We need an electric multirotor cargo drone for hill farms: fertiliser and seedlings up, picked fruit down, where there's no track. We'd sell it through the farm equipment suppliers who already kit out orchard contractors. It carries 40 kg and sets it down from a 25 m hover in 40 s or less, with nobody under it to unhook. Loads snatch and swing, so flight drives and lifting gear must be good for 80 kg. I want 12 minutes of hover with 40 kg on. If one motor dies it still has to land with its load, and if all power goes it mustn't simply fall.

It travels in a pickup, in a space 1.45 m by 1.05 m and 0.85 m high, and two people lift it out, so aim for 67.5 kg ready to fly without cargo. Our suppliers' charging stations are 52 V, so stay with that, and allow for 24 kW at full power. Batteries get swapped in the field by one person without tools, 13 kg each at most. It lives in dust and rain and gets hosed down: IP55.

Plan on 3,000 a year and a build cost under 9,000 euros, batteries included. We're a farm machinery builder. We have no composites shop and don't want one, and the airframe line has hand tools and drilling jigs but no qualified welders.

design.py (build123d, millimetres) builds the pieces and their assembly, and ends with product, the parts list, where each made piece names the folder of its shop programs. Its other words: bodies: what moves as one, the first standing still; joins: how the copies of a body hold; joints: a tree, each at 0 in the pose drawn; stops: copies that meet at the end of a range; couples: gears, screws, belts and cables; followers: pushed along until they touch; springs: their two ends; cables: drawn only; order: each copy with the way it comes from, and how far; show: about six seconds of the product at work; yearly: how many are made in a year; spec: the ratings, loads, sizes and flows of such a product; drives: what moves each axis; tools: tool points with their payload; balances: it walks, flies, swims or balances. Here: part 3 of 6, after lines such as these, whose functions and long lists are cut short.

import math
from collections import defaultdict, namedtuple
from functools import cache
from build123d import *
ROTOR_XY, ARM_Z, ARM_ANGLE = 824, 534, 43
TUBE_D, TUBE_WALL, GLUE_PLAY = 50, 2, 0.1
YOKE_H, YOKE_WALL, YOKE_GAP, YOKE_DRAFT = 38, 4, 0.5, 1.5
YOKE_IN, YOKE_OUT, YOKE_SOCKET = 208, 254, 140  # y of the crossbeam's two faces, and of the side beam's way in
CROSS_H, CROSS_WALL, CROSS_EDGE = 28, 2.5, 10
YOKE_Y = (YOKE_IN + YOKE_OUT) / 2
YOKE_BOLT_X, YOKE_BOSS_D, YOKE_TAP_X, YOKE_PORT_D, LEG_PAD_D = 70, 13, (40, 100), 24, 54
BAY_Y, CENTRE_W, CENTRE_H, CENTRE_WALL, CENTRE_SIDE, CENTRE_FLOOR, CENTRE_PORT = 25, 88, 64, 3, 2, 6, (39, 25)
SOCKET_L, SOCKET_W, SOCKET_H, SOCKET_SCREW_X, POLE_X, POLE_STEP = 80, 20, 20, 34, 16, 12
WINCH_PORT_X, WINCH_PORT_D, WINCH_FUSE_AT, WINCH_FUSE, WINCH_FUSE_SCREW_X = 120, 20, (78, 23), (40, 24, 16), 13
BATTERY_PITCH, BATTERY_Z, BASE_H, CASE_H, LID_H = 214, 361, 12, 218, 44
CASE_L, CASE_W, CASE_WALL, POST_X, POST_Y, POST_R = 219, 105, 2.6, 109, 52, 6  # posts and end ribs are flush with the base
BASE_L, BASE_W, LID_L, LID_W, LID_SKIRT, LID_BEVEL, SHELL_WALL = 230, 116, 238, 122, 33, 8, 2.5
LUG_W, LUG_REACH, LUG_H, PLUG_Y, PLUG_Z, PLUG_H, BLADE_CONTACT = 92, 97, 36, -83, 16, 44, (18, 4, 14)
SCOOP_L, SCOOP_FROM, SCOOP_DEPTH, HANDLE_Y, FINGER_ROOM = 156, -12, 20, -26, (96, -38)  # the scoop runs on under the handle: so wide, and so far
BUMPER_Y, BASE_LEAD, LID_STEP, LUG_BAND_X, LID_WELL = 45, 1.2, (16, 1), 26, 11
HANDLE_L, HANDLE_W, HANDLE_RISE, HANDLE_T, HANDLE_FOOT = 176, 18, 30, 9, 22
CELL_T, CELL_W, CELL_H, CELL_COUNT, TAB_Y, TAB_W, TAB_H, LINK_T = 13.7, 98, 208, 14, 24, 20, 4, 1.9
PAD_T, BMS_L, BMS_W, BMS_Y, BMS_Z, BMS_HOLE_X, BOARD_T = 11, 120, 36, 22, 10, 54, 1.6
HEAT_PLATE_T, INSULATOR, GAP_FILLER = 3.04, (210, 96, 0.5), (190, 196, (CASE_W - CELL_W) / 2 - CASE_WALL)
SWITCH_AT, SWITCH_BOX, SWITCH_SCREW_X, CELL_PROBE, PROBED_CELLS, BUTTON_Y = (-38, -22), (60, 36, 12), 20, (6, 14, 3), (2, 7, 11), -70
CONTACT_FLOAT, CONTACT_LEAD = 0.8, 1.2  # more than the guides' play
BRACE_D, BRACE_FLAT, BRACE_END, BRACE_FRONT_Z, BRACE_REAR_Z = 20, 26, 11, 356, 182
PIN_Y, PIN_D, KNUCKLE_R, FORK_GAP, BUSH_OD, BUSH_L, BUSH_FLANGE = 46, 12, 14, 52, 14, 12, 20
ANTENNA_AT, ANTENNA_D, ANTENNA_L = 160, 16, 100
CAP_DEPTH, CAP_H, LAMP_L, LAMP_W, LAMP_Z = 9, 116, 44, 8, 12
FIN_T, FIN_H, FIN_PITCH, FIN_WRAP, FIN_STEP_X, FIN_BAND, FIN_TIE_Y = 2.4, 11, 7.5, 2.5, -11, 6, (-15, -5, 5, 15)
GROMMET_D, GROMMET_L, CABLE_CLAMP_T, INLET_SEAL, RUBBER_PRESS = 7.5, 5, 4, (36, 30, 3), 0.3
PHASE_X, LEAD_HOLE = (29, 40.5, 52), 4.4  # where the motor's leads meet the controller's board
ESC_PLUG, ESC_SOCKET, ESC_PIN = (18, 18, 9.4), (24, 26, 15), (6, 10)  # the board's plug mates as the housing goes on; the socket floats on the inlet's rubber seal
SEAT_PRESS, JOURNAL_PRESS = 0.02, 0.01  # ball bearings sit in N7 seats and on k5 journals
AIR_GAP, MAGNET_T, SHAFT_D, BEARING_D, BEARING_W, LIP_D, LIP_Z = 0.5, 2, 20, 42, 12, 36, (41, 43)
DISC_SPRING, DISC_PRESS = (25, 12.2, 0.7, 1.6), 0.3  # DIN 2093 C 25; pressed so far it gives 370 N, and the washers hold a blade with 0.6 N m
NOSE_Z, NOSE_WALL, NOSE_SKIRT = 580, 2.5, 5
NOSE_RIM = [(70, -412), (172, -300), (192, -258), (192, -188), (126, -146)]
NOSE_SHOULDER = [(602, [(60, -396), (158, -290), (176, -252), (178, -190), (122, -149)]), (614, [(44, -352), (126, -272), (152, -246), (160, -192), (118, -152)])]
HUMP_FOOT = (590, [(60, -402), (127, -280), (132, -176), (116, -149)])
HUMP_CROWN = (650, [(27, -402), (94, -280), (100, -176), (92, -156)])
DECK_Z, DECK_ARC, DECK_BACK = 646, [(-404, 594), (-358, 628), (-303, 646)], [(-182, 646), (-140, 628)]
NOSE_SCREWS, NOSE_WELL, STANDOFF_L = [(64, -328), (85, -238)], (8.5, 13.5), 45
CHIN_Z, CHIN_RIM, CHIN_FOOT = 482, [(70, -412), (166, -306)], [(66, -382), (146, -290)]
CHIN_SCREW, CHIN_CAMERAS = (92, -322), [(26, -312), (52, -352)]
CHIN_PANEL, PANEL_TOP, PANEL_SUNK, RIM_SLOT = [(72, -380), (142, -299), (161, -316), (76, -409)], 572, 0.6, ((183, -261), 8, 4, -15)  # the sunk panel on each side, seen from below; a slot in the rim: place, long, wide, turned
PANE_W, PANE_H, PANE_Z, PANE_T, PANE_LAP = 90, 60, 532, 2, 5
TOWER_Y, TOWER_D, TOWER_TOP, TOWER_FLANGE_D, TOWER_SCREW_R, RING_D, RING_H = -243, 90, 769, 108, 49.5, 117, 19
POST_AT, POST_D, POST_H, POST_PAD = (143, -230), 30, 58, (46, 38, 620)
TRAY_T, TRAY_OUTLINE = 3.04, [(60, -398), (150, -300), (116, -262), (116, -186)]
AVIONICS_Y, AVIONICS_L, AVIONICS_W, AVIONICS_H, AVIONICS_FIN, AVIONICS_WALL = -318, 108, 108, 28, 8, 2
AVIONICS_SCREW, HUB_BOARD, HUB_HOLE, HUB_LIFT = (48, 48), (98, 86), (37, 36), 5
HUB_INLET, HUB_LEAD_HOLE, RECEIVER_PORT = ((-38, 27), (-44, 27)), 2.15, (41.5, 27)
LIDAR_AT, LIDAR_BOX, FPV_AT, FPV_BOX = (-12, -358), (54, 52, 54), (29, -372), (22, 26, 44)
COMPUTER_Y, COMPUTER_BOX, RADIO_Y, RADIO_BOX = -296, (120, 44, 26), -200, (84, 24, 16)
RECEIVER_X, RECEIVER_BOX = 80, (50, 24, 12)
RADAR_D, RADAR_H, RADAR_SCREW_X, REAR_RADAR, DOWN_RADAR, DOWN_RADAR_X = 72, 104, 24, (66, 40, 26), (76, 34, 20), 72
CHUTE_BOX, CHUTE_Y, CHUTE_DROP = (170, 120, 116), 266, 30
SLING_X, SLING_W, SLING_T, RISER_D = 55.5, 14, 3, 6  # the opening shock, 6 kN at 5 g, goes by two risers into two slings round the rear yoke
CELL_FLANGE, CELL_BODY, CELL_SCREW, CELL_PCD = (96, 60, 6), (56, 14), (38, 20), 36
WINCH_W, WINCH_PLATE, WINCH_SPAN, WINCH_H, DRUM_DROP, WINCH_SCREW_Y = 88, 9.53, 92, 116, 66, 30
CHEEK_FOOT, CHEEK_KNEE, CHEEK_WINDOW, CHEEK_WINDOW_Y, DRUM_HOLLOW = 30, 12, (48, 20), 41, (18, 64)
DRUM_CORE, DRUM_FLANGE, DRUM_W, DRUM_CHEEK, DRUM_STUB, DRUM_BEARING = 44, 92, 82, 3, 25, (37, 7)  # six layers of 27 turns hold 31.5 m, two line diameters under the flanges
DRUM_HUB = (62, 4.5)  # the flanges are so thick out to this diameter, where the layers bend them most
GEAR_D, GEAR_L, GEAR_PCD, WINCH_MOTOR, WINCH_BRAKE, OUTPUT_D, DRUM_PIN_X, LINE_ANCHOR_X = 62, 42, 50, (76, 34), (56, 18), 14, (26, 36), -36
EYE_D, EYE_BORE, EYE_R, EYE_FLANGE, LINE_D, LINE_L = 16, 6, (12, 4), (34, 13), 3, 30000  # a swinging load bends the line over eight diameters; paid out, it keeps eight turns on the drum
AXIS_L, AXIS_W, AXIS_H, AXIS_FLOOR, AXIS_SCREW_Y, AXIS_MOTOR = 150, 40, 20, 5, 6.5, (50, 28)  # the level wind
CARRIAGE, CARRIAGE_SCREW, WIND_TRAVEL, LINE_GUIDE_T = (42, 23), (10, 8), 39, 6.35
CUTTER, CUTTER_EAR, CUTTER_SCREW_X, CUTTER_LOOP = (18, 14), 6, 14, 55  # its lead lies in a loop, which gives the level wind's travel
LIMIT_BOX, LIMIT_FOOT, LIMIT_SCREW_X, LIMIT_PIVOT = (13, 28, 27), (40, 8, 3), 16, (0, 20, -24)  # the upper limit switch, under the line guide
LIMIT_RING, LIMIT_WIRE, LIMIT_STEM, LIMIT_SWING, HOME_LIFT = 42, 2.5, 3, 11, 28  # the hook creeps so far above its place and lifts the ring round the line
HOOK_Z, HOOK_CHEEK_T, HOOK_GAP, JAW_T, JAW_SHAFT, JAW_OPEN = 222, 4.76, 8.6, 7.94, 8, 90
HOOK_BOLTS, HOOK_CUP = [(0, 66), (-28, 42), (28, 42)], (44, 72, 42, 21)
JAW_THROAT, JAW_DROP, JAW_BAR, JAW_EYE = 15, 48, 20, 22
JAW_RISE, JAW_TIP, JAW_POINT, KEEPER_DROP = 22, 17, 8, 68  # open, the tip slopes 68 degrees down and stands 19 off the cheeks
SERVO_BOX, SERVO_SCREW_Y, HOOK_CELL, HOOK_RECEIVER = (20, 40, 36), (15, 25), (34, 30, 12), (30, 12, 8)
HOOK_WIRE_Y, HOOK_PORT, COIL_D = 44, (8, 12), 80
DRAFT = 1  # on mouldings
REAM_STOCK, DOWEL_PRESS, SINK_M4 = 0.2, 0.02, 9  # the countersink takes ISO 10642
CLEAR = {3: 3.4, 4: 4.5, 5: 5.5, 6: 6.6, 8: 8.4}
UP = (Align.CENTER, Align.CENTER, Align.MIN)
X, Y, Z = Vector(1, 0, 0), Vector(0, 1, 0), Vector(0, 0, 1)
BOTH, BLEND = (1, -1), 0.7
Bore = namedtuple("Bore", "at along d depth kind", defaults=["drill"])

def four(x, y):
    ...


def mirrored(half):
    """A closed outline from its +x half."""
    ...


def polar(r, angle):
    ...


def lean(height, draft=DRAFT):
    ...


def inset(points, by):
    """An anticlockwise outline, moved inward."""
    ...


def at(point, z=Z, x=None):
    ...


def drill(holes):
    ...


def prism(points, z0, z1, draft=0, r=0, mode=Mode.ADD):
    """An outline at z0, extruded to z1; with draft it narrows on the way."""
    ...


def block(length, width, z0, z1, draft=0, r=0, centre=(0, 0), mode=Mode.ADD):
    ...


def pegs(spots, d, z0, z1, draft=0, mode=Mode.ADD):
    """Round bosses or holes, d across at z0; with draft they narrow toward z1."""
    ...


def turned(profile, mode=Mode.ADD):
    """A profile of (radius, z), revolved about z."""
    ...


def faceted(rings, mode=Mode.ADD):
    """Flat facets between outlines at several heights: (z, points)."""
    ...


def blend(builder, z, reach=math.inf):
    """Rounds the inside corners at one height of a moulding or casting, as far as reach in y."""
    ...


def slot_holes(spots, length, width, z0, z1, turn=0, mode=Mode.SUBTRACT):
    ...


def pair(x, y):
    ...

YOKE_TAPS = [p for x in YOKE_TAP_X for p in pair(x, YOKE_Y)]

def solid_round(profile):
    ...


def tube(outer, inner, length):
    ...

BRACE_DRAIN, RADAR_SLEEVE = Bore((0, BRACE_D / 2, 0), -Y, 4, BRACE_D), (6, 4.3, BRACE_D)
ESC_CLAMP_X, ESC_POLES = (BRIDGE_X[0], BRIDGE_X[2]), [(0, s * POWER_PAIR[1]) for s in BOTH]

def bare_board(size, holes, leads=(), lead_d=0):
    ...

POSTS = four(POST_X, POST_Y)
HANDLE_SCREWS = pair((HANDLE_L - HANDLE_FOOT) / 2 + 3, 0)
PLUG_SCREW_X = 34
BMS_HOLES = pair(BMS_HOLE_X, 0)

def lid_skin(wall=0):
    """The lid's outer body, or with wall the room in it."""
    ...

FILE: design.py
@cache
def make_battery_lid():
    with BuildPart() as lid:
        add(lid_skin())
        add(lid_skin(SHELL_WALL), mode=Mode.SUBTRACT)
        with BuildPart(mode=Mode.ADD):
            for spot in four(POST_X + 4, POST_Y + 4):
                block(24, 24, LID_H, 0, DRAFT, 7, spot)
            pegs([(x, HANDLE_Y) for x, _ in HANDLE_SCREWS], 7.5, LID_H, LID_H - 11, DRAFT)
            pegs(pair(PLUG_SCREW_X, PLUG_Y), 8, LID_H, PLUG_Z, DRAFT)
            pegs([(x, BMS_Y) for x, _ in BMS_HOLES], 7, LID_H, BMS_Z + BOARD_T, DRAFT)
            add(lid_skin(SHELL_WALL / 2), mode=Mode.INTERSECT)
        pegs(POSTS, LID_WELL, LID_H, SHELL_WALL, 0.6, Mode.SUBTRACT)
        pegs(POSTS, CLEAR[4], SHELL_WALL, 0, mode=Mode.SUBTRACT)
        pegs([(x, HANDLE_Y) for x, _ in HANDLE_SCREWS], 2.8, LID_H, LID_H - 11, mode=Mode.SUBTRACT)
        pegs(pair(PLUG_SCREW_X, PLUG_Y), 2.9, PLUG_Z, LUG_H - 1, 0.5, Mode.SUBTRACT)
        pegs([(x, BMS_Y) for x, _ in BMS_HOLES], 2.4, BMS_Z + BOARD_T, LID_H - SCOOP_DEPTH - SHELL_WALL, 0.5, Mode.SUBTRACT)
        pegs([(0, BUTTON_Y)], HOOK_PORT[0] + 0.2, LUG_H + 2, LUG_H + 2 - SHELL_WALL, mode=Mode.SUBTRACT)
        blend(lid, LID_H - SHELL_WALL)
        with BuildPart(mode=Mode.ADD):
            for x, _ in HANDLE_SCREWS:  # a rib ties each of the handle's bosses to the side wall
                block(1.8, LID_W / 2 + HANDLE_Y - 4, LID_H, LID_H - 10, 0.5, centre=(x, (HANDLE_Y - LID_W / 2) / 2))
            add(lid_skin(SHELL_WALL / 2), mode=Mode.INTERSECT)
    return lid.part


@cache
def handle_skin(wall=0):
    """The arch with its feet, or with wall the channel under it."""
    end, foot = HANDLE_L / 2 - HANDLE_FOOT + 2 - 0.6 * wall, HANDLE_T / 2
    with BuildPart() as skin:
        with BuildSketch(Plane.XZ):
            with BuildLine():
                ThreePointArc((end, foot - wall), (0, HANDLE_RISE - wall), (-end, foot - wall))
                if wall:
                    Polyline((-end, foot - wall), (-end, 0), (end, 0), (end, foot - wall))
                else:
                    Polyline((-end, foot), (-HANDLE_L / 2, foot), (-HANDLE_L / 2, 0), (HANDLE_L / 2, 0), (HANDLE_L / 2, foot), (end, foot))
            make_face()
        extrude(amount=HANDLE_W / 2, both=True)
        block(HANDLE_L, HANDLE_W - 2 * wall, 0, HANDLE_RISE + 1, 2, 0 if wall else 5, mode=Mode.INTERSECT)
    return skin.part


@cache
def handle_opening():
    span = HANDLE_L / 2 - HANDLE_FOOT - 10
    with BuildSketch(Plane.XZ) as opening:
        with BuildLine():
            ThreePointArc((span, 0), (0, HANDLE_RISE - HANDLE_T), (-span, 0))
            Line((-span, 0), (span, 0))
        make_face()
    return opening.sketch


@cache
def make_battery_handle():
    with BuildPart() as handle:
        add(handle_skin())
        add(handle_skin(3), mode=Mode.SUBTRACT)
        extrude(handle_opening(), HANDLE_W, both=True, mode=Mode.SUBTRACT)
        pegs(HANDLE_SCREWS, 3.8, 0, HANDLE_T, mode=Mode.SUBTRACT)
    return handle.part

@cache
def make_pouch_cell():
    with BuildPart() as cell:
        block(CELL_T, CELL_W, 0, CELL_H, r=3)
        for s in BOTH:
            block(6, TAB_W, CELL_H, CELL_H + TAB_H, centre=(0, s * TAB_Y))  # folded tabs
    return cell.part


@cache
def make_tab_link():
    with BuildPart() as link:
        block(CELL_T + 8, TAB_W, 0, LINK_T, r=2)
    return link.part


@cache
def make_cell_pad():
    with BuildPart() as pad:
        block(CELL_H - 6, CELL_W - 8, 0, PAD_T, r=4)
    return pad.part


CELL_X = [(k - (CELL_COUNT - 1) / 2) * CELL_T for k in range(CELL_COUNT)]
SWITCH_SCREWS = [(SWITCH_AT[0] + s * SWITCH_SCREW_X, SWITCH_AT[1]) for s in BOTH]


def lead_windows(wider):
    """For the leads of both poles, of the taps and of the probes."""
    with Locations(*pair(CELL_X[-1] - 7, -TAB_Y)):
        RectangleRounded(26 + wider, 20 + wider, 5)
    with Locations(*pair(CELL_X[1], TAB_Y - 8)):
        SlotCenterToCenter(16, 12 + wider, rotation=90)


@cache
def make_heat_plate():
    """Shuts the case, leads the switch's heat into its ribs, and seats the battery on the guides."""
    with BuildPart() as plate:
        with BuildSketch():
            RectangleRounded(LID_L, LID_W, 13)
            RectangleRounded(LUG_W, LUG_REACH, 2, align=(Align.CENTER, Align.MAX))
            with BuildSketch(mode=Mode.SUBTRACT):
                lead_windows(4)
                with Locations((0, PLUG_Y)):
                    RectangleRounded(2 * PLUG_SCREW_X - 9, SOCKET_W + 1, 3)
        extrude(amount=HEAT_PLATE_T)
        pegs(POSTS, CLEAR[4], 0, HEAT_PLATE_T, mode=Mode.SUBTRACT)
        with Locations(*[at((x, y, 0), -Z) for x, y in SWITCH_SCREWS]):
            CounterSinkHole(CLEAR[4] / 2, SINK_M4 / 2, HEAT_PLATE_T, 90)
    return plate.part


@cache
def make_insulator():
    """Film between the tab links and the heat plate; it also keeps the leads off the plate's edges."""
    with BuildPart() as film:
        with BuildSketch():
            RectangleRounded(*INSULATOR[:2], 8)
            with BuildSketch(mode=Mode.SUBTRACT):
                lead_windows(0)
        extrude(amount=INSULATOR[2])
    return film.part


@cache
def make_bms_board():
    return bare_board((BMS_L, BMS_W), BMS_HOLES)


# ---------------------------------------------------------------- nose
TRAY_Z = ARM_Z + YOKE_H
TRAY_TOP = TRAY_Z + TRAY_T
WELL_Z = TRAY_TOP + STANDOFF_L
COVER_SCREWS = [p for spot in NOSE_SCREWS for p in pair(*spot)]
TOWER_SCREWS = [polar(TOWER_SCREW_R, a) for a in (45, 135, 225, 315)]


def at_tower(spots):
    return [(x, TOWER_Y + y) for x, y in spots]


@cache
def nose_skin(wall=0):
    """The cover's outer body, or with wall the room in it."""
    rim, (bevel_z, bevel), (top_z, top) = mirrored(NOSE_RIM), *NOSE_SHOULDER
    with BuildPart() as hump:
        faceted([(z - wall * (z > DECK_Z), inset(mirrored(half), 1.1 * wall)) for z, half in (HUMP_FOOT, HUMP_CROWN)])
        front = [(y + wall * a, z - wall * b) for (y, z), (a, b) in zip(DECK_ARC, ((0.7, 0.7), (0.45, 0.9), (0.1, 1)))]
        back = [(y - 0.3 * wall, z - wall) for y, z in DECK_BACK]
        with BuildSketch(Plane.YZ):
            with BuildLine():
                ThreePointArc(*front)
                Polyline(front[-1], *back, (back[-1][0], NOSE_Z), (front[0][0], NOSE_Z), front[0])
            make_face()
        extrude(amount=NOSE_RIM[2][0], both=True, mode=Mode.INTERSECT)
    with BuildPart() as skin:
        faceted([(NOSE_Z, inset(rim, wall)), (NOSE_Z + NOSE_SKIRT - 0.4 * wall, inset(rim, wall + 0.3)),
                 (bevel_z - 0.8 * wall, inset(mirrored(bevel), 0.8 * wall)), (top_z - wall, inset(mirrored(top), 0.6 * wall))])
        add(hump.part)
        pegs(pair(*POST_AT), POST_PAD[0] - 2 * wall, bevel_z - 3 - wall, POST_PAD[2] - wall, math.degrees(math.atan2((POST_PAD[0] - POST_PAD[1]) / 2, POST_PAD[2] - bevel_z + 3)))
    return skin.part


@cache
def make_nose_cover():
    with BuildPart() as cover:
        add(nose_skin())
        add(nose_skin(NOSE_WALL), mode=Mode.SUBTRACT)
        with BuildPart(mode=Mode.ADD):
            pegs(COVER_SCREWS, NOSE_WELL[1], DECK_Z, WELL_Z, DRAFT)
            pegs(at_tower(TOWER_SCREWS), 6.5, DECK_Z, DECK_Z - 9, DRAFT)
            add(nose_skin(NOSE_WALL / 2), mode=Mode.INTERSECT)
        pegs(COVER_SCREWS, NOSE_WELL[0], DECK_Z, WELL_Z + NOSE_WALL, DRAFT, Mode.SUBTRACT)
        pegs(COVER_SCREWS + at_tower(pair(RADAR_SCREW_X, 0)), CLEAR[4], DECK_Z, WELL_Z, mode=Mode.SUBTRACT)
        pegs(at_tower(TOWER_SCREWS), 2.3, DECK_Z, DECK_Z - 9, mode=Mode.SUBTRACT)
        pegs(at_tower([(0, 0)]), 14, DECK_Z, DECK_Z - NOSE_WALL, mode=Mode.SUBTRACT)
        pegs(pair(*POST_AT), 12.4, POST_PAD[2], POST_PAD[2] - NOSE_WALL, mode=Mode.SUBTRACT)
        for s, spot in zip(BOTH, pair(*RIM_SLOT[0])):
            slot_holes([spot], *RIM_SLOT[1:3], NOSE_Z, DECK_Z, s * RIM_SLOT[3])
    return cover.part


CHIN_TOP = NOSE_Z - 0.5
CHIN_BACK, CHIN_WELL_Z = -(YOKE_OUT + 4), TRAY_Z - STANDOFF_L
CHIN_SLOPE = (CHIN_RIM[0][1] - CHIN_FOOT[0][1]) / (CHIN_TOP - CHIN_Z)
PANE_PLACE = at((0, CHIN_FOOT[0][1] + CHIN_SLOPE * (PANE_Z - CHIN_Z), PANE_Z), Vector(0, -1, CHIN_SLOPE).normalized(), X)
CAMERA_SPOTS = [p for spot in CHIN_CAMERAS for p in pair(*spot)]


@cache
def chin_skin(wall=0):
    """The cup under the nose, or with wall the room in it."""
    def ring(z):
        share = (z - CHIN_Z) / (CHIN_TOP - CHIN_Z)
        half = [(a + (c - a) * share, b + (d - b) * share) for (a, b), (c, d) in zip(CHIN_FOOT, CHIN_RIM)]
        back = CHIN_BACK - lean(CHIN_TOP - z, 2)
        return z, inset(mirrored([*half, (half[1][0] - (back - half[1][1]) * 0.95, back)]), 1.05 * wall)

    with BuildPart() as skin:
        faceted([ring(CHIN_Z + wall), ring(CHIN_TOP)])
        fillet([e for e in skin.edges() if e.center().Z < CHIN_TOP - 1], 5 - wall)
    return skin.part


@cache
def pane_opening():
    """Drawn out toward -y by a slide."""
    with BuildPart() as opening:
        with BuildSketch(Plane((0, CHIN_RIM[0][1] - 2, PANE_Z), X, Y)):
            RectangleRounded(PANE_W - 2 * PANE_LAP + 1, PANE_H - 2 * PANE_LAP - 2, 4)
        extrude(amount=CHIN_FOOT[0][1] - CHIN_RIM[0][1], taper=DRAFT)
    return opening.part


@cache
def make_nose_chin():
    with BuildPart() as chin:
        add(chin_skin())
        add(chin_skin(NOSE_WALL), mode=Mode.SUBTRACT)
        prism([(x, y + CHIN_BACK) for x, y in four(NOSE_RIM[2][0], 34)], CHIN_TOP, TRAY_Z - 0.5, mode=Mode.SUBTRACT)  # the tray passes over the back wall
        add(pane_opening(), mode=Mode.SUBTRACT)
        with BuildPart(mode=Mode.SUBTRACT):
            for s in BOTH:
                prism([(s * x, y) for x, y in CHIN_PANEL], CHIN_Z - 1, PANEL_TOP)
            add(chin_skin(PANEL_SUNK), mode=Mode.SUBTRACT)
        pegs(pair(*CHIN_SCREW), NOSE_WELL[1] + 2, CHIN_Z + 1, CHIN_WELL_Z, DRAFT)
        pegs(pair(*CHIN_SCREW), NOSE_WELL[0] + 2, CHIN_Z, CHIN_WELL_Z - NOSE_WALL, DRAFT, Mode.SUBTRACT)
        pegs(pair(*CHIN_SCREW), CLEAR[4], CHIN_Z, CHIN_WELL_Z, mode=Mode.SUBTRACT)
        pegs([*CAMERA_SPOTS, (0, CHIN_BACK - 20)], 12.4, CHIN_Z, CHIN_Z + NOSE_WALL, mode=Mode.SUBTRACT)
    return chin.part


@cache
def make_nose_pane():
    with BuildPart() as pane:
        block(PANE_W, PANE_H, 0, PANE_T, r=4)
    return pane.part


TOWER_H = TOWER_TOP - DECK_Z


@cache
def make_radome():
    r, top = TOWER_D / 2, TOWER_D / 2 - lean(TOWER_H)
    with BuildPart() as radome:
        turned([(TOWER_FLANGE_D / 2, 0), (TOWER_FLANGE_D / 2 - 0.1, NOSE_WALL), (r, NOSE_WALL), (top, TOWER_H), (0, TOWER_H), (0, TOWER_H - NOSE_WALL), (top - NOSE_WALL, TOWER_H - NOSE_WALL), (r - NOSE_WALL, 0)])
        fillet(radome.edges().filter_by(GeomType.CIRCLE).group_by(Axis.Z)[-1], 4)
        pegs(TOWER_SCREWS, 3.2, 0, NOSE_WALL, mode=Mode.SUBTRACT)
    return radome.part


@cache
def make_tower_ring():
    r, hole = RING_D / 2, TOWER_D / 2 + 0.1
    with BuildPart() as ring:
        with BuildSketch(Plane.XZ):
            with BuildLine():
                ThreePointArc((r, 0), (r - 3.5, RING_H - 7), (hole + 2.5, RING_H))
                Polyline((hole + 2.5, RING_H), (hole, RING_H), (hole, RING_H - NOSE_WALL), (hole + 1.7, RING_H - NOSE_WALL))
                ThreePointArc((hole + 1.7, RING_H - NOSE_WALL), (r - 5.6, RING_H - 8.3), (r - NOSE_WALL, 0))
                Line((r - NOSE_WALL, 0), (r, 0))
            make_face()
        revolve(axis=Axis.Z)
    return ring.part


def around(centre, spots):
    return [(centre[0] + x, centre[1] + y) for x, y in spots]


def front(spots):
    return [(x, -y) for x, y in spots]


UNIT_SCREWS = {"lidar": pair(16, 0), "fpv": [(0, 7), (0, -7)], "computer": pair(44, 0), "radio": pair(36, 0), "receiver": pair(19, 0)}
TRAY_PORTS = pair(84, -284)


@cache
def make_nose_tray():
    small = [*around(LIDAR_AT, UNIT_SCREWS["lidar"]), *around(FPV_AT, UNIT_SCREWS["fpv"]), *around((0, COMPUTER_Y), UNIT_SCREWS["computer"]), *around((0, RADIO_Y), UNIT_SCREWS["radio"]),
             *around((RECEIVER_X, RADIO_Y), UNIT_SCREWS["receiver"]), *around((0, AVIONICS_Y), four(*AVIONICS_SCREW))]
    with BuildPart() as tray:
        prism(mirrored(TRAY_OUTLINE), 0, TRAY_T, r=8)
        pegs(small, CLEAR[3], 0, TRAY_T, mode=Mode.SUBTRACT)
        pegs(pair(*CHIN_SCREW), CLEAR[4], 0, TRAY_T, mode=Mode.SUBTRACT)
        with Locations(*[at((x, y, 0), -Z) for x, y in COVER_SCREWS]):
            CounterSinkHole(CLEAR[4] / 2, SINK_M4 / 2, TRAY_T, 90)
        pegs(front(YOKE_TAPS), CLEAR[5], 0, TRAY_T, mode=Mode.SUBTRACT)
        pegs(front(pair(YOKE_BOLT_X, YOKE_Y)), 13, 0, TRAY_T, mode=Mode.SUBTRACT)
        pegs([(0, -YOKE_Y), *TRAY_PORTS], YOKE_PORT_D, 0, TRAY_T, mode=Mode.SUBTRACT)
    return tray.part


AVIONICS_ROOF = AVIONICS_H - AVIONICS_WALL
AVIONICS_NOTCH = (44, 20)
AVIONICS_HOLES = [*[Bore((x, y, 0), Z, 3, 8, "blind tap") for x, y in four(*AVIONICS_SCREW)], *[Bore((x, y, HUB_LIFT + BOARD_T), Z, 3, 8, "blind tap") for x, y in four(*HUB_HOLE)]]
AVIONICS_FINS = [(k * FIN_PITCH, 0) for k in range(-6, 7)]


@cache
def avionics_room():
    """Its corners stay solid for the screws; the harness comes in by a notch in the rear wall."""
    with BuildPart() as room:
        block(AVIONICS_L - 2 * AVIONICS_WALL, AVIONICS_W - 2 * AVIONICS_WALL, 0, AVIONICS_ROOF, DRAFT)
        for spot in four(AVIONICS_SCREW[0] + 2, AVIONICS_SCREW[1] + 2):
            block(12, 12, AVIONICS_ROOF, 0, DRAFT, 4, spot, Mode.SUBTRACT)
        block(AVIONICS_NOTCH[0], 4 * AVIONICS_WALL, 0, AVIONICS_NOTCH[1], 2, centre=(0, AVIONICS_W / 2))
        pegs(four(*HUB_HOLE), 7.5, AVIONICS_ROOF, HUB_LIFT + BOARD_T, 1.5, Mode.SUBTRACT)
    return room.part


@cache
def make_avionics_box(machined=True):
    """Finned above, open toward the tray; the hub board hangs on four posts in it."""
    with BuildPart() as box:
        block(AVIONICS_L, AVIONICS_W, 0, AVIONICS_H, DRAFT, 6)
        for spot in AVIONICS_FINS:
            block(AVIONICS_WALL, 2 * AVIONICS_SCREW[1], AVIONICS_H, AVIONICS_H + AVIONICS_FIN, 2, centre=spot)
        add(avionics_room(), mode=Mode.SUBTRACT)
        blend(box, AVIONICS_ROOF)
        blend(box, AVIONICS_H)
        if machined:
            drill(AVIONICS_HOLES)
    return box.part


@cache
def make_hub_board():
    return bare_board(HUB_BOARD, four(*HUB_HOLE), HUB_INLET, HUB_LEAD_HOLE)


# ---------------------------------------------------------------- winch and hook
WINCH_TOP = ARM_Z - CENTRE_H / 2 - CELL_FLANGE[2] - CELL_BODY[1]
DRUM_Z = WINCH_TOP - DRUM_DROP
CELL_TAPS = [polar(CELL_PCD / 2, a) for a in (45, 135, 225, 315)]
GEAR_SCREWS = [polar(GEAR_PCD / 2, a) for a in (45, 135, 225, 315)]
EYE_Y = -(DRUM_CORE + COIL_D) / 4  # under the middle layer's tangent, so that the line runs through the fairlead almost straight
LINE_Y, AXIS_Z = BAY_Y + EYE_Y, WINCH_TOP - WINCH_H
EYE_Z = AXIS_Z - AXIS_H - LINE_GUIDE_T - EYE_FLANGE[1]
CHEEK_SCREWS, AXIS_SCREWS = pair(WINCH_SCREW_Y, DRUM_DROP - WINCH_PLATE / 2), four((WINCH_SPAN + WINCH_PLATE) / 2, AXIS_SCREW_Y)
WINCH_CHEEK_HOLES = [*[Bore((x, y, 0), Z, CLEAR[5], WINCH_PLATE) for x, y in CHEEK_SCREWS + GEAR_SCREWS], *[Bore((x, y, 0), Z, 10, 5.2, "flat") for x, y in GEAR_SCREWS]]
WINCH_CHEEK_TAPS = [Bore((x, y, WINCH_PLATE / 2), Y, 4, 9, "blind tap") for x, y in pair(AXIS_SCREW_Y, DRUM_DROP - WINCH_H)]
WINCH_TIE_HOLES = [*[Bore((s * WINCH_SPAN / 2, y, WINCH_PLATE / 2), X * -s, 5, 12, "blind tap") for s in BOTH for y in (WINCH_SCREW_Y, -WINCH_SCREW_Y)],
                   *[Bore((x, y, 0), Z, CLEAR[6], WINCH_PLATE) for x, y in CELL_TAPS]]


@cache
def make_winch_cheek():
    """z runs outward from the face toward the drum, y up."""
    with BuildPart() as cheek:
        prism(mirrored([(CHEEK_FOOT / 2, DRUM_DROP - WINCH_H), (WINCH_W / 2, CHEEK_KNEE), (WINCH_W / 2, DRUM_DROP)]), 0, WINCH_PLATE, r=4)
        slot_holes([(0, CHEEK_WINDOW_Y)], *CHEEK_WINDOW, 0, WINCH_PLATE)
        pegs([(0, 0)], DRUM_BEARING[0] - SEAT_PRESS, 0, DRUM_BEARING[1], mode=Mode.SUBTRACT)
        pegs([(0, 0)], DRUM_BEARING[0] - 4, 0, WINCH_PLATE, mode=Mode.SUBTRACT)
        drill(WINCH_CHEEK_HOLES + WINCH_CHEEK_TAPS)
    return cheek.part


@cache
def make_winch_tie():
    """It hangs on the force sensor."""
    with BuildPart() as tie:
        block(WINCH_SPAN, WINCH_W - 8, 0, WINCH_PLATE)
        drill(WINCH_TIE_HOLES)
    return tie.part


DRUM_END, JOURNAL_R, DRUM_SHOULDER_R = WINCH_SPAN / 2 + DRUM_BEARING[1], (DRUM_STUB + JOURNAL_PRESS) / 2, DRUM_STUB / 2 + 1.5
DRUM_HALF = [(DRUM_CORE / 2, DRUM_W / 2), (DRUM_FLANGE / 2, DRUM_W / 2), (DRUM_FLANGE / 2, DRUM_W / 2 + DRUM_CHEEK), (DRUM_HUB[0] / 2, DRUM_W / 2 + DRUM_CHEEK),
             (DRUM_HUB[0] / 2, DRUM_W / 2 + DRUM_HUB[1]), (DRUM_SHOULDER_R, DRUM_W / 2 + DRUM_HUB[1]),
             (DRUM_SHOULDER_R, WINCH_SPAN / 2), (JOURNAL_R, WINCH_SPAN / 2), (JOURNAL_R, DRUM_END - 0.5), (DRUM_STUB / 2 - 0.5, DRUM_END)]
DRUM_PROFILE = [*[(r, -z) for r, z in reversed(DRUM_HALF)], *DRUM_HALF]
DRUM_BORE, DRUM_REAR_BORE = Bore((0, 0, DRUM_END), -Z, OUTPUT_D, 36, "flat"), Bore((0, 0, -DRUM_END), Z, *DRUM_HOLLOW, "flat")
DRUM_HOLES = [*[Bore((DRUM_CORE / 2, 0, z), -X, 5 - DOWEL_PRESS, DRUM_CORE, "ream") for z in DRUM_PIN_X], Bore((DRUM_CORE / 2, 0, LINE_ANCHOR_X), -X, 5, DRUM_CORE)]  # cross pins; the line's anchor


@cache
def make_winch_drum():
    with BuildPart() as drum:
        turned(solid_round(DRUM_PROFILE))
        drill([DRUM_BORE, DRUM_REAR_BORE, *DRUM_HOLES])
    return drum.part


LINE_GUIDE_HOLES = [*[Bore((x, y, 0), Z, CLEAR[3], LINE_GUIDE_T) for x, y in four(*CARRIAGE_SCREW)], *[Bore((x, y, 0), Z, 3, LINE_GUIDE_T, "tap") for x, y in pair(CUTTER_SCREW_X, EYE_Y) + pair(LIMIT_SCREW_X, 0)],
                    Bore((0, EYE_Y, 0), Z, EYE_D, LINE_GUIDE_T, "ream")]


@cache
def make_line_guide():
    """Reaches from the level wind's carriage to the line."""
    near, far = CARRIAGE[1] / 2 + 2.5, EYE_Y - EYE_FLANGE[0] / 2
    with BuildPart() as guide:
        block(CARRIAGE[0], near - far, 0, LINE_GUIDE_T, r=5, centre=(0, (near + far) / 2))
        drill(LINE_GUIDE_HOLES)
    return guide.part


EYE_OUTSIDE = [(EYE_FLANGE[0] / 2, -EYE_FLANGE[1]), (EYE_FLANGE[0] / 2, 0), (EYE_D / 2 + 0.025, 0), (EYE_D / 2 + 0.025, LINE_GUIDE_T - 0.5), (EYE_D / 2 - 0.5, LINE_GUIDE_T)]


@cache
def make_fairlead():
    with BuildPart() as eye:
        turned([*EYE_OUTSIDE, (EYE_BORE / 2, LINE_GUIDE_T), (EYE_BORE / 2, -EYE_FLANGE[1])])
        for end, r in zip((0, -1), EYE_R):
            fillet(eye.edges().filter_by(GeomType.CIRCLE).group_by(SortBy.RADIUS)[0].sort_by(Axis.Z)[end], r)
    return eye.part


SERVO_SCREWS = [(0, y) for y in SERVO_SCREW_Y]
HOOK_CHEEK_HOLES = [Bore((0, 0, HOOK_CHEEK_T), -Z, JAW_SHAFT, HOOK_CHEEK_T, "ream"), *[Bore((x, y, HOOK_CHEEK_T), -Z, CLEAR[3], HOOK_CHEEK_T) for x, y in SERVO_SCREWS]]
HOOK_OUTLINE = [(37, -18), (37, 44), (24, 62), (8, 74)]


@cache
def hook_cheek_flat():
    """y is up, and the jaw's pivot is the origin; the keeper on the -x side shuts the jaw's mouth."""
    outline = mirrored(HOOK_OUTLINE)
    with BuildSketch() as flat:
        Polygon(*outline[:-1], (-37, -JAW_DROP), (-29, -KEEPER_DROP), (-JAW_THROAT, -KEEPER_DROP), (-JAW_THROAT, -18), align=None)
        fillet(flat.vertices(), 5)
        with Locations(*HOOK_BOLTS):
            Circle(CLEAR[4] / 2, mode=Mode.SUBTRACT)
        with Locations((0, HOOK_WIRE_Y)):
            Circle(GROMMET_D / 2, mode=Mode.SUBTRACT)
    return flat.sketch


@cache
def make_hook_cheek():
    with BuildPart() as cheek:
        extrude(hook_cheek_flat(), HOOK_CHEEK_T)
        drill(HOOK_CHEEK_HOLES)
    return cheek.part


@cache
def make_hook_jaw():
    """The load hangs straight under the pivot, so it doesn't turn the jaw. All of the tip lies nearer the pivot than the seat does, so a loaded ring only slides inward; open, a slack ring slides off it."""
    outer, heel = JAW_THROAT + JAW_BAR, Vector(0, -JAW_DROP) + Vector(polar(JAW_THROAT, -90 - JAW_RISE))
    tip = heel + Vector(polar(JAW_TIP, 180 - JAW_RISE))
    under = Vector(0, -JAW_DROP) + Vector(polar(outer, -100))
    with BuildPart() as jaw:
        with BuildSketch() as flat:
            with BuildLine():
                FilletPolyline(under, tip - Y * JAW_POINT, tip, heel, radius=2)
                RadiusArc(heel, (JAW_THROAT, -JAW_DROP), -JAW_THROAT)
                Polyline((JAW_THROAT, -JAW_DROP), (JAW_THROAT, -34), (-6, -6), (6, 5), (outer, -28), (outer, -JAW_DROP))
                RadiusArc((outer, -JAW_DROP), under, outer)
            make_face()
            Circle(JAW_EYE / 2)
            with BuildSketch(mode=Mode.SUBTRACT):
                Circle(JAW_SHAFT / 2 + 0.05)
                with Locations((0, JAW_SHAFT - 0.95)):
                    Rectangle(JAW_SHAFT, JAW_SHAFT, mode=Mode.SUBTRACT)  # the flat that drives it
        extrude(amount=JAW_T)
    return jaw.part


@cache
def make_hook_cover():
    length, width, depth, y = HOOK_CUP
    with BuildPart() as cover:
        prism(mirrored(HOOK_OUTLINE), 0, SHELL_WALL, 2, 5)
        block(length, width, SHELL_WALL, depth, 2, 9, (0, y))
        fillet(cover.faces().sort_by(Axis.Z)[-1].edges(), 3)
        block(length - 2 * SHELL_WALL, width - 2 * SHELL_WALL, 0, depth - SHELL_WALL, 2, 9 - SHELL_WALL, (0, y), Mode.SUBTRACT)
        pegs(HOOK_BOLTS, CLEAR[4], 0, SHELL_WALL, mode=Mode.SUBTRACT)
        pegs([(0, HOOK_WIRE_Y)], HOOK_PORT[0] + 0.2, depth - SHELL_WALL, depth, mode=Mode.SUBTRACT)  # for the switch in front, and the charging socket behind
    return cover.part


# ---------------------------------------------------------------- standard parts and bought units
CAP_HEAD = {3: (5.5, 3, 2.5), 4: (7, 4, 3), 5: (8.5, 5, 4), 6: (10, 6, 5)}  # ISO 4762: across, high, key
BUTTON_HEAD = {3: (5.7, 1.65, 2), 4: (7.6, 2.2, 2.5), 5: (9.5, 2.75, 3), 6: (10.5, 3.3, 4), 8: (14, 4.4, 5)}  # ISO 7380
PAN_HEAD = {2.9: (5.5, 2.4), 3.5: (6.6, 2.9)}
WASHER_M6, THICK_WASHER = (12, 6.4, 1.6), (16, 6.4, 2)  # ISO 7089; a wider, hardened one bridges each hollow dowel
NUT = {4: (7, 3.2, 5), 5: (8, 4.7, 6.2), 6: (10, 5.2, 7)}  # ISO 10511: across flats, hexagon, in all


def socket_screw(d, length, head, outline):
    with BuildPart() as screw:
        turned(solid_round([(0.4 * d, -length), (d / 2, 0.12 * d - length), (d / 2, 0), (head[0] / 2, 0), *outline]))
        with BuildSketch(Plane.XY.offset(head[1])):
            RegularPolygon(head[2] / 2, 6, major_radius=False)
        extrude(amount=-0.55 * head[1], mode=Mode.SUBTRACT)
    return screw.part


@cache
def make_cap_screw(d, length):
    across, high, _ = CAP_HEAD[d]
    return socket_screw(d, length, CAP_HEAD[d], [(across / 2, 0.9 * high), (0.45 * across, high)])


@cache
def make_button_screw(d, length):
    across, high, key = BUTTON_HEAD[d]
    return socket_screw(d, length, BUTTON_HEAD[d], [(across / 2, 0.15 * high), (0.42 * across, 0.55 * high), (0.62 * key, high)])


@cache
def make_countersunk_screw(d, length):
    """ISO 10642; the origin is the middle of the head's face."""
    with BuildPart() as screw:
        turned(solid_round([(0.4 * d, -length), (d / 2, 0.1 * d - length), (d / 2, -0.62 * d), (1.12 * d, 0)]))
        with BuildSketch():
            RegularPolygon(BUTTON_HEAD[d][2] / 2, 6, major_radius=False)
        extrude(amount=-0.4 * d, mode=Mode.SUBTRACT)
    return screw.part


@cache
def make_tapping_screw(d, length):
    across, high = PAN_HEAD[d]
    with BuildPart() as screw:
        turned(solid_round([(0.1 * d, -length), (d / 2, 0.8 * d - length), (d / 2, 0), (across / 2, 0), (across / 2, 0.55 * high), (0.33 * across, high)]))
    return screw.part


def hexagon(across, z0, z1):
    return prism([polar(across / math.sqrt(3), a) for a in range(0, 360, 60)], z0, z1)


@cache
def make_lock_nut(d):
    across, hexagon_h, high = NUT[d]
    with BuildPart() as nut:
        hexagon(across, 0, hexagon_h)
        pegs([(0, 0)], 0.92 * across, hexagon_h, high, 12)
        pegs([(0, 0)], d, 0, high, mode=Mode.SUBTRACT)
    return nut.part


BEARINGS = {"6004": (SHAFT_D, 27, BEARING_D, BEARING_W), "6805": (DRUM_STUB, 28.8, *DRUM_BEARING)}  # bore, inner ring, outside, width


@cache
def make_inner_ring(name):
    bore, ring, _, width = BEARINGS[name]
    return tube(ring, bore, width)


@cache
def make_outer_ring(name):
    _, ring, outside, width = BEARINGS[name]
    seal, r = ring / 2 + 0.1, outside / 2
    with BuildPart() as part:
        turned([(seal, 0.3), (r - 2.5, 0.3), (r - 2.5, 0), (r, 0), (r, width), (r - 2.5, width), (r - 2.5, width - 0.3), (seal, width - 0.3)])
    return part.part


@cache
def make_circlip(groove, thick, lug):
    with BuildPart() as ring:
        with BuildSketch():
            with Locations((0, 0.5)):
                Circle(groove / 2 + 2)
            with Locations(*pair(3.6, -groove / 2 - 0.8)):
                Rectangle(3.6, lug + 1)
            Circle(groove / 2 + lug, mode=Mode.INTERSECT)
            Circle(groove / 2, mode=Mode.SUBTRACT)
            Rectangle(3.6, groove, align=(Align.CENTER, Align.MAX), mode=Mode.SUBTRACT)
        extrude(amount=thick)
    return ring.part


@cache
def make_flanged_bush():
    with BuildPart() as bush:
        turned([(PIN_D / 2, 1), (BUSH_FLANGE / 2 - 1, 1), (BUSH_FLANGE / 2, 0.5), (BUSH_FLANGE / 2, 0), (BUSH_OD / 2, 0), (BUSH_OD / 2, 2 - BUSH_L), (BUSH_OD / 2 - 0.4, 1 - BUSH_L), (PIN_D / 2, 1 - BUSH_L)])
    return bush.part


@cache
def make_disc_spring():
    """Drawn unloaded."""
    outer, inner, thick, high = DISC_SPRING
    with BuildPart() as disc:
        turned([(outer / 2, 0), (outer / 2, thick), (inner / 2, high), (inner / 2, high - thick)])
    return disc.part


@cache
def make_ring(outer, inner, length):
    return tube(outer, inner, length)


@cache
def make_rod(d, length):
    with BuildPart() as rod:
        pegs([(0, 0)], d, 0, length)
    return rod.part


@cache
def make_slab(length, width, height):
    with BuildPart() as slab:
        block(length, width, 0, height, r=2)
    return slab.part


def taps(spots, z, way, d, depth):
    return [Bore((x, y, z), Z * way, d, depth, "tap") for x, y in spots]


SENSOR_L, STANDOFF_TAP, CAMERA_NECK, FUSE_NECK = 24, 12, 12, (12, 22)
PANEL_NUTS = {"Panel nut": (12, 15, 3), "Port nut": (HOOK_PORT[0], 10, 2)}  # thread, across flats, high
CLAMP_BOSS, CHUTE_EAR = TUBE_D / 2 + 15, YOKE_TAP_X[1]
# the tapped holes of bought units
UNIT_TAPS = {
    "Battery socket": [*taps(pair(SOCKET_SCREW_X, 0), 0, -1, 4, 10), *taps([(POLE_X, 0)], -SOCKET_H - 3, 1, 6, 8), *taps([(-POLE_X, 0)], -SOCKET_H - 3 - POLE_STEP, 1, 6, 10)],
    "Battery switch": taps(pair(SWITCH_SCREW_X, 0), 0, 1, 4, 9),
    "Standoff": [*taps([(0, 0)], 0, 1, 4, STANDOFF_TAP), *taps([(0, 0)], STANDOFF_L, -1, 4, STANDOFF_TAP)],
    "Antenna clamp": taps([(0, 0)], -CLAMP_BOSS, 1, 8, CLAMP_BOSS - TUBE_D / 2 + 1),
    "LiDAR": taps(UNIT_SCREWS["lidar"], 0, -1, 3, 7), "Pilot camera": taps(UNIT_SCREWS["fpv"], 0, -1, 3, 7),
    "Perception computer": taps(UNIT_SCREWS["computer"], 0, -1, 3, 7), "Radio": taps(UNIT_SCREWS["radio"], 0, 1, 3, 7),
    "Satellite receiver": taps(UNIT_SCREWS["receiver"], 0, 1, 3, 7), "Wind carriage": taps(four(*CARRIAGE_SCREW), -AXIS_H, 1, 3, 7),
    "Tower radar": taps(pair(RADAR_SCREW_X, 0), 0, 1, 4, 10), "Down radar": taps(pair(RADAR_SCREW_X, 0), 0, -1, 4, 12),
    "Force sensor": taps(CELL_TAPS, -CELL_FLANGE[2] - CELL_BODY[1], 1, 6, 12), "Winch motor": taps(GEAR_SCREWS, 0, 1, 5, 10), "Hook servo": taps(SERVO_SCREWS, 0, 1, 3, 7),
}


@cache
def make_battery_socket():
    """Its sprung contacts float, so that the guides take the battery's side loads; they are drawn at rest"""
    with BuildPart() as socket:
        block(SOCKET_L, SOCKET_W, -SOCKET_H, 0, r=2)
        pegs([(POLE_X, 0)], 12, -SOCKET_H, -SOCKET_H - 3)
        pegs([(-POLE_X, 0)], 12, -SOCKET_H, -SOCKET_H - 3 - POLE_STEP)
        for spot in pair(POLE_X, 0):
            block(BLADE_CONTACT[0] + 2 * CONTACT_FLOAT, BLADE_CONTACT[1], -BLADE_CONTACT[2], 0, centre=spot, mode=Mode.SUBTRACT)
            block(BLADE_CONTACT[0] + 2 * (CONTACT_FLOAT + CONTACT_LEAD), BLADE_CONTACT[1] + 2 * CONTACT_LEAD, 0, -2.5, 30, centre=spot, mode=Mode.SUBTRACT)
        drill(UNIT_TAPS["Battery socket"])
    return socket.part


@cache
def make_battery_plug():
    with BuildPart() as plug:
        block(2 * PLUG_SCREW_X + 12, SOCKET_W, -4, 0, r=3)
        block(2 * PLUG_SCREW_X - 10, SOCKET_W, 0.5 - PLUG_H, -4, r=3)
        for spot in pair(POLE_X, 0):
            block(*BLADE_CONTACT[:2], -PLUG_H - BLADE_CONTACT[2], 0.5 - PLUG_H, centre=spot)
            block(*BLADE_CONTACT[:2], -PLUG_H - BLADE_CONTACT[2], -PLUG_H - BLADE_CONTACT[2] - 2, 30, centre=spot)
        pegs(pair(POLE_X, 0), 12, 0, 12)
        pegs(pair(PLUG_SCREW_X, 0), 3.8, -4, 0, mode=Mode.SUBTRACT)
    return plug.part


@cache
def make_standing_unit(name, size):
    """A housing that is screwed on from below."""
    with BuildPart() as unit:
        block(*size[:2], 0, size[2], r=3)
        drill(UNIT_TAPS[name])
    return unit.part


@cache
def make_standoff():
    with BuildPart() as standoff:
        hexagon(7, 0, STANDOFF_L)
        drill(UNIT_TAPS["Standoff"])
    return standoff.part


@cache
def make_antenna_clamp():
    with BuildPart() as clamp:
        with BuildSketch(Plane.YZ):
            Circle(TUBE_D / 2 + 2.5)
            RectangleRounded(TUBE_D + 22, 7, 1.5)
        extrude(amount=10, both=True)
        pegs([(0, 0)], ANTENNA_D + 3, -CLAMP_BOSS, 0)
        with Locations(at((0, 0, 0), X)):
            Cylinder(TUBE_D / 2, 20, mode=Mode.SUBTRACT)
        drill(UNIT_TAPS["Antenna clamp"])
    return clamp.part


@cache
def make_radio_antenna():
    with BuildPart() as antenna:
        turned(solid_round([(ANTENNA_D / 2 - 3, -ANTENNA_L), (ANTENNA_D / 2 - 1, 3 - ANTENNA_L), (ANTENNA_D / 2, 0), (4, 0), (4, 11)]))
    return antenna.part


@cache
def make_satellite_antenna():
    with BuildPart() as antenna:
        turned(solid_round([(6, -11), (6, 0), (POST_D / 2 + 0.5, 0), (POST_D / 2 - 0.5, POST_H)]))
        fillet(antenna.edges().group_by(Axis.Z)[-1], 5)
    return antenna.part


@cache
def make_thin_nut(d, across, high):
    with BuildPart() as nut:
        hexagon(across, 0, high)
        pegs([(0, 0)], d, 0, high, mode=Mode.SUBTRACT)
    return nut.part

@cache
def make_panel_unit(d, neck, head_d, head_h):
    """A fuse holder, switch or socket that is screwed into a hole; its head stands on z = 0."""
    with BuildPart() as unit:
        turned(solid_round([(d / 2 - 1.5, -neck - 5), (d / 2 - 1.5, -neck), (d / 2, -neck), (d / 2, 0), (head_d / 2, 0), (head_d / 2, head_h - 0.5), (head_d / 2 - 0.5, head_h)]))
    return unit.part


@cache
def make_vision_camera():
    with BuildPart() as camera:
        turned(solid_round([(4, -5), (8, -2.5), (8, 0), (CAMERA_NECK / 2, 0), (CAMERA_NECK / 2, 16)]))
    return camera.part


@cache
def make_grommet(hole, bore, length):
    """Without a bore it is a plug."""
    with BuildPart() as grommet:
        neck = (hole + RUBBER_PRESS) / 2
        turned([(bore / 2, -length), (neck - 0.5, -length), (neck, 1 - length), (neck, 0), (hole / 2 + 1, 0), (hole / 2 + 1, 1.2), (bore / 2, 2)])
    return grommet.part


@cache
def make_clinch_stud(d, length):
    with BuildPart() as stud:
        turned(solid_round([(d / 2, 0), (d / 2, length - 0.6), (d / 2 - 0.6, length)]))
    return stud.part


@cache
def make_controller_plug():
    """It stands on the board; its signal pins aren't drawn"""
    (d, length), high = ESC_PIN, ESC_PLUG[2]
    with BuildPart() as plug:
        block(*ESC_PLUG[:2], 0, high, r=2, centre=(-3, 0))
        pegs(ESC_POLES, LEAD_HOLE - 0.1, 0, -BOARD_T)
        pegs(ESC_POLES, d, high, high + length)
        chamfer(plug.edges().group_by(Axis.Z)[-1], 1)
    return plug.part


@cache
def make_controller_socket():
    (d, length), high = ESC_PIN, ESC_SOCKET[2]
    with BuildPart() as socket:
        block(*ESC_SOCKET[:2], 0, high, r=5)
        pegs(ESC_POLES, d, high, high - length, mode=Mode.SUBTRACT)
        pegs(ESC_POLES, d + 2, high, high - 1, 45, Mode.SUBTRACT)
    return socket.part


@cache
def make_tip_lamp():
    with BuildPart() as lamp:
        block(LAMP_L + 6, LAMP_W + 6, -4, 0, r=2)
        slot_holes([(0, 0)], LAMP_L, LAMP_W, 0, SHELL_WALL + 0.5, mode=Mode.ADD)
    return lamp.part


def hung_unit(name, size, lens=0):
    """A housing under the tray, with a lens toward -y."""
    with BuildPart() as unit:
        block(*size[:2], -size[2], 0, r=3)
        if lens:
            with Locations(at((0, -size[1] / 2, PANE_Z - TRAY_Z + 4), -Y)):
                Cylinder(lens / 2, 2, align=UP)
        drill(UNIT_TAPS[name])
    return unit.part


@cache
def make_lidar():
    return hung_unit("LiDAR", LIDAR_BOX, 30)


@cache
def make_pilot_camera():
    return hung_unit("Pilot camera", FPV_BOX, 14)


@cache
def make_perception_computer():
    return hung_unit("Perception computer", COMPUTER_BOX)


@cache
def make_down_radar():
    with BuildPart() as radar:
        add(hung_unit("Down radar", DOWN_RADAR))
        block(DOWN_RADAR[0] - 6, BRACE_D - 2, 0, BRACE_D / 4)  # cradle for the brace
        with Locations(at((0, 0, BRACE_D / 2), X)):
            Cylinder(BRACE_D / 2 + 0.02, DOWN_RADAR[0], mode=Mode.SUBTRACT)
        pegs(pair(RADAR_SCREW_X, 0), RADAR_SLEEVE[0] + 0.1, 0, BRACE_D / 4, mode=Mode.SUBTRACT)
    return radar.part


@cache
def make_tower_radar():
    with BuildPart() as radar:
        pegs([(0, 0)], RADAR_D, 0, 26)
        block(RADAR_D - 8, 16, 26, RADAR_H, r=4)
        drill(UNIT_TAPS["Tower radar"])
    return radar.part


@cache
def make_rear_radar():
    with BuildPart() as radar:
        block(2 * YOKE_TAP_X[0] + 14, REAR_RADAR[1], 0, 4, r=4)
        block(*REAR_RADAR[:2], 4, REAR_RADAR[2], 3, 4)
        with Locations(at((0, REAR_RADAR[1] / 2 - 2, 15), Y)):
            Cylinder(7, 5, align=UP)  # the rear vision camera
        pegs(pair(YOKE_TAP_X[0], 0), CLEAR[5], 0, 4, mode=Mode.SUBTRACT)
    return radar.part


@cache
def make_parachute():
    """The canister hangs from the rear yoke by two ears, which bear only its weight and recoil; its lid faces backward."""
    y, (length, width, height) = CHUTE_Y - YOKE_Y, CHUTE_BOX
    with BuildPart() as chute:
        with BuildSketch(Plane.XZ.offset(width / 2 - y)):
            with Locations((0, -CHUTE_DROP - height / 2)):
                RectangleRounded(length, height, 16)
        extrude(amount=-width)
        chamfer(chute.faces().sort_by(Axis.Y)[-1].edges(), 6)
        for s in BOTH:
            block(22, 24, -5, 0, r=3, centre=(s * (CHUTE_EAR - 3), 0))
            block(9, 24, -CHUTE_DROP - 30, -5, centre=(s * (length / 2 + 3.5), 0))
        pegs(pair(CHUTE_EAR, 0), CLEAR[5], -5, 0, mode=Mode.SUBTRACT)
    return chute.part


@cache
def make_bridle_sling():
    """It is hitched round the crossbeam; the hitch isn't drawn"""
    with BuildPart() as sling:
        with BuildSketch(Plane.YZ):
            RectangleRounded(YOKE_OUT - YOKE_IN + 2 * SLING_T, 2 * (CROSS_H + SLING_T), CROSS_EDGE + SLING_T)
            RectangleRounded(YOKE_OUT - YOKE_IN, 2 * CROSS_H, CROSS_EDGE, mode=Mode.SUBTRACT)
        extrude(amount=SLING_W / 2, both=True)
    return sling.part


@cache
def make_force_sensor():
    with BuildPart() as sensor:
        block(*CELL_FLANGE[:2], -CELL_FLANGE[2], 0, r=6)
        pegs([(0, 0)], CELL_BODY[0], -CELL_FLANGE[2], -CELL_FLANGE[2] - CELL_BODY[1])
        pegs(four(*CELL_SCREW), CLEAR[6], -CELL_FLANGE[2], 0, mode=Mode.SUBTRACT)
        drill(UNIT_TAPS["Force sensor"])
    return sensor.part


GEAR_FACE = WINCH_SPAN / 2 + WINCH_PLATE


@cache
def make_winch_motor():
    with BuildPart() as motor:
        pegs([(0, 0)], GEAR_D, 0, GEAR_L)
        pegs([(0, 0)], WINCH_MOTOR[0], GEAR_L, GEAR_L + WINCH_MOTOR[1])
        pegs([(0, 0)], DRUM_BEARING[0] - 4.1, 0, -1.5)  # pilot
        pegs([(0, 0)], OUTPUT_D + 0.1, -1.5, 20, mode=Mode.SUBTRACT)
        drill(UNIT_TAPS["Winch motor"])
    return motor.part


@cache
def make_winch_output():
    with BuildPart() as shaft:
        pegs([(0, 0)], OUTPUT_D - 0.02, 20, DRUM_END - DRUM_BORE.depth + 2 - GEAR_FACE)
        drill([Bore((OUTPUT_D / 2, 0, x - GEAR_FACE), -X, 5, OUTPUT_D) for x in DRUM_PIN_X])
    return shaft.part


@cache
def make_wind_axis():
    """A steel channel between two end blocks, with its motor at the +x end; it hangs from z = 0."""
    length, width = AXIS_MOTOR
    with BuildPart() as axis:
        block(AXIS_L, AXIS_W, 0, 2 - AXIS_H, r=1)
        block(CARRIAGE[0] + 2 * WIND_TRAVEL, CARRIAGE[1] + 0.06, -AXIS_FLOOR, -AXIS_H, mode=Mode.SUBTRACT)
        block(CARRIAGE[0] + 2 * WIND_TRAVEL, AXIS_W, 6 - AXIS_H, -AXIS_H, mode=Mode.SUBTRACT)
        block(length, width, 1, 1 - width, r=2, centre=((AXIS_L + length) / 2, 0))
        pegs(AXIS_SCREWS, CLEAR[4], 0, -AXIS_FLOOR, mode=Mode.SUBTRACT)
    return axis.part


@cache
def make_wind_carriage():
    with BuildPart() as carriage:
        block(*CARRIAGE, -AXIS_H, -AXIS_FLOOR - CAP_HEAD[4][1] - 0.8)
        drill(UNIT_TAPS["Wind carriage"])
    return carriage.part


@cache
def make_line_cutter():
    across, high = CUTTER
    with BuildPart() as cutter:
        block(2 * CUTTER_SCREW_X + 8, across, 0, CUTTER_EAR, r=3)
        block(across, across, CUTTER_EAR, high, r=2)
        pegs([(0, 0)], EYE_BORE + 3, 0, high, mode=Mode.SUBTRACT)
        pegs(pair(CUTTER_SCREW_X, 0), CLEAR[3], 0, CUTTER_EAR, mode=Mode.SUBTRACT)
    return cutter.part


@cache
def make_limit_switch():
    """Its spring holds the lever on the floor of the slot."""
    (width, length, height), (_, y, z), front = LIMIT_BOX, LIMIT_PIVOT, -LIMIT_FOOT[1] / 2
    with BuildPart() as switch:
        block(*LIMIT_FOOT[:2], 0, -LIMIT_FOOT[2], r=2)
        block(width, length, 0, -height, r=2, centre=(0, front + length / 2))
        block(LIMIT_STEM + 0.2, length, z - LIMIT_STEM / 2, z + LIMIT_STEM + lean(y - front, LIMIT_SWING), centre=(0, y + LIMIT_WIRE - length / 2), mode=Mode.SUBTRACT)
        with Locations(at(LIMIT_PIVOT, X)):
            Cylinder(LIMIT_WIRE / 2 + 0.03, width, mode=Mode.SUBTRACT)
        pegs(pair(LIMIT_SCREW_X, 0), CLEAR[3], 0, -LIMIT_FOOT[2], mode=Mode.SUBTRACT)
    return switch.part


@cache
def make_limit_lever():
    _, y, z = LIMIT_PIVOT
    rim = EYE_Y + LIMIT_RING / 2
    with BuildPart() as lever:
        with Locations((0, EYE_Y, z)):
            Torus(LIMIT_RING / 2, LIMIT_WIRE / 2)
        block(LIMIT_STEM, y - rim + LIMIT_STEM, z - LIMIT_STEM / 2, z + LIMIT_STEM / 2, r=1, centre=(0, (y + rim) / 2))
        with Locations(at(LIMIT_PIVOT, X)):
            Cylinder(LIMIT_WIRE / 2, LIMIT_BOX[0])
    return lever.part


@cache
def make_winch_fuse():
    with BuildPart() as holder:
        block(*WINCH_FUSE[:2], 0, -WINCH_FUSE[2], r=3)
        pegs(pair(WINCH_FUSE_SCREW_X, 0), CLEAR[4], 0, -WINCH_FUSE[2], mode=Mode.SUBTRACT)
    return holder.part


@cache
def make_hook_servo():
    with BuildPart() as servo:
        block(*SERVO_BOX[:2], 0, SERVO_BOX[2], r=3, centre=(0, SERVO_BOX[1] / 2 - 10))
        pegs([(0, 0)], JAW_SHAFT + 0.05, 0, 10, mode=Mode.SUBTRACT)
        drill(UNIT_TAPS["Hook servo"])
    return servo.part


@cache
def make_servo_output():
    end = -2 * HOOK_CHEEK_T - HOOK_GAP
    with BuildPart() as shaft:
        pegs([(0, 0)], JAW_SHAFT - 0.04, 10, end)
        block(JAW_SHAFT, 2, end, -HOOK_CHEEK_T, centre=(0, JAW_SHAFT / 2), mode=Mode.SUBTRACT)
    return shaft.part


# ---------------------------------------------------------------- where the copies go, and in which order
places, bodies = defaultdict(list), defaultdict(list, frame=[])
joins, joints, stops, springs, drives, cables = [], [], [], [], [], []


def listed(vector):
    return [round(v, 4) for v in vector]


class Kit:
    """Copies that are put together, in order, in the frame of place."""

    def __init__(self, name, place=Location(), body="frame"):
        self.name, self.place, self.body, self.steps = name, place, body, []

    def point(self, *point):
        return listed((self.place * Pos(Vector(*point))).position)

    def way(self, direction):
        return listed((self.place * Pos(direction)).position - self.place.position)

    def kit(self, name, place=Location(), body=None):
        return Kit(f"{self.name} {name}", self.place * place, body or self.body)

    def copy(self, piece, spot, body=None):
        places[piece].append(self.place * spot)
        name = f"{piece}-{len(places[piece])}"
        bodies[body or self.body].append(name)
        return name

    def step(self, names, way, travel, **how):
        self.steps.append({"put": names, "from": self.way(way), "travel": travel, **how} if self.steps else {"put": names})

    def put(self, piece, spot=Location(), way=None, travel=40, body=None, join=None, **how):
        """One copy, from its own +z unless way says otherwise; join is (other copy, kind)."""
        name = self.copy(piece, spot, body)
        self.step([name], Plane(spot).z_dir if way is None else way, travel, **how)
        if join:
            joins.append([name, *join])
        return name

    def several(self, piece, spots, travel=40, body=None):
        """Copies that all come from the same side."""
        names = [self.copy(piece, spot, body) for spot in spots]
        self.step(names, Plane(spots[0]).z_dir, travel)
        return names

    def screws(self, piece, spots, z, way=1, place=Location(), body=None, locked_in=None):
        """Screws or nuts that bear on the height z of place, and come from +z or -z; locked_in: the copy in which thread locker holds them."""
        length = float(piece.rpartition("x")[2]) if "x" in piece else 15
        names = self.several(piece, [place * at((x, y, z), Z * way) for x, y in spots], length + 3, body)
        joins.extend([name, locked_in, "glue"] for name in names if locked_in)

    def bolt(self, screw, nut, hole, sunk=0):
        """A screw and its nut through a hole."""
        start, way = Vector(hole.at), Vector(hole.along)
        self.screws(screw, [(0, 0)], -sunk, place=at(start, -way))
        self.screws(nut, [(0, 0)], hole.depth - sunk, place=at(start, way))

    def bearing(self, size, spot, way, housing, body):
        rings = [self.copy(f"Bearing {size} outer ring", spot), self.copy(f"Bearing {size} inner ring", spot, body)]
        self.step(rings, way, 50)
        joins.append([rings[0], housing, "press"])
        return rings[1]

    def take(self, other, way, travel):
        self.steps.append({"group": other.name, "steps": other.steps})
        self.steps.append({"put": [f"@{other.name}"], "from": self.way(way), "travel": travel})

    def joint(self, name, kind, on, moves, point, axis, **more):
        joints.append({"name": name, "type": kind, "on": on, "moves": moves, "at": self.point(point), "axis": self.way(axis), **more})

    def wire(self, d, finish, *corners):
        """A lead along straight runs, bent to four diameters where they are long enough; a corner is a point, or (body, point)."""
        on = [c[0] if isinstance(c[0], str) else self.body for c in corners]
        points = [Vector(c[1] if isinstance(c[0], str) else c) for c in corners]
        runs = [b - a for a, b in zip(points, points[1:])]
        ways = [run.normalized() for run in runs]
        need = [0, *[4 * d * math.tan(math.radians(a.get_angle(b)) / 2) + d / 4 for a, b in zip(ways, ways[1:])], 0]
        share = [min(1, 0.95 * run.length / max(a + b, 1e-6)) for run, a, b in zip(runs, need, need[1:])]
        through = [(on[0], points[0], ways[0])]
        for k in range(1, len(runs)):
            back = need[k] * min(share[k - 1], share[k])
            through += [(on[k], points[k] - ways[k - 1] * back, ways[k - 1]), (on[k], points[k] + ways[k] * back, ways[k])]
        through.append((on[-1], points[-1], ways[-1]))
        cables.append({"d": d, "finish": finish, "through": [[body, self.point(p), self.way(w)] for body, p, w in through]})


drone = Kit("drone")
TURNED_OVER, HALF_TURN = Rot(180, 0, 0), Rot(0, 0, 180)
RED, BLACK, PALE = "red rubber", "black rubber", "light grey rubber"

# Centre beam with sockets and bus bars
CENTRE, SOCKET_TOP = Pos(0, BAY_Y, ARM_Z), CENTRE_H / 2 - CENTRE_WALL
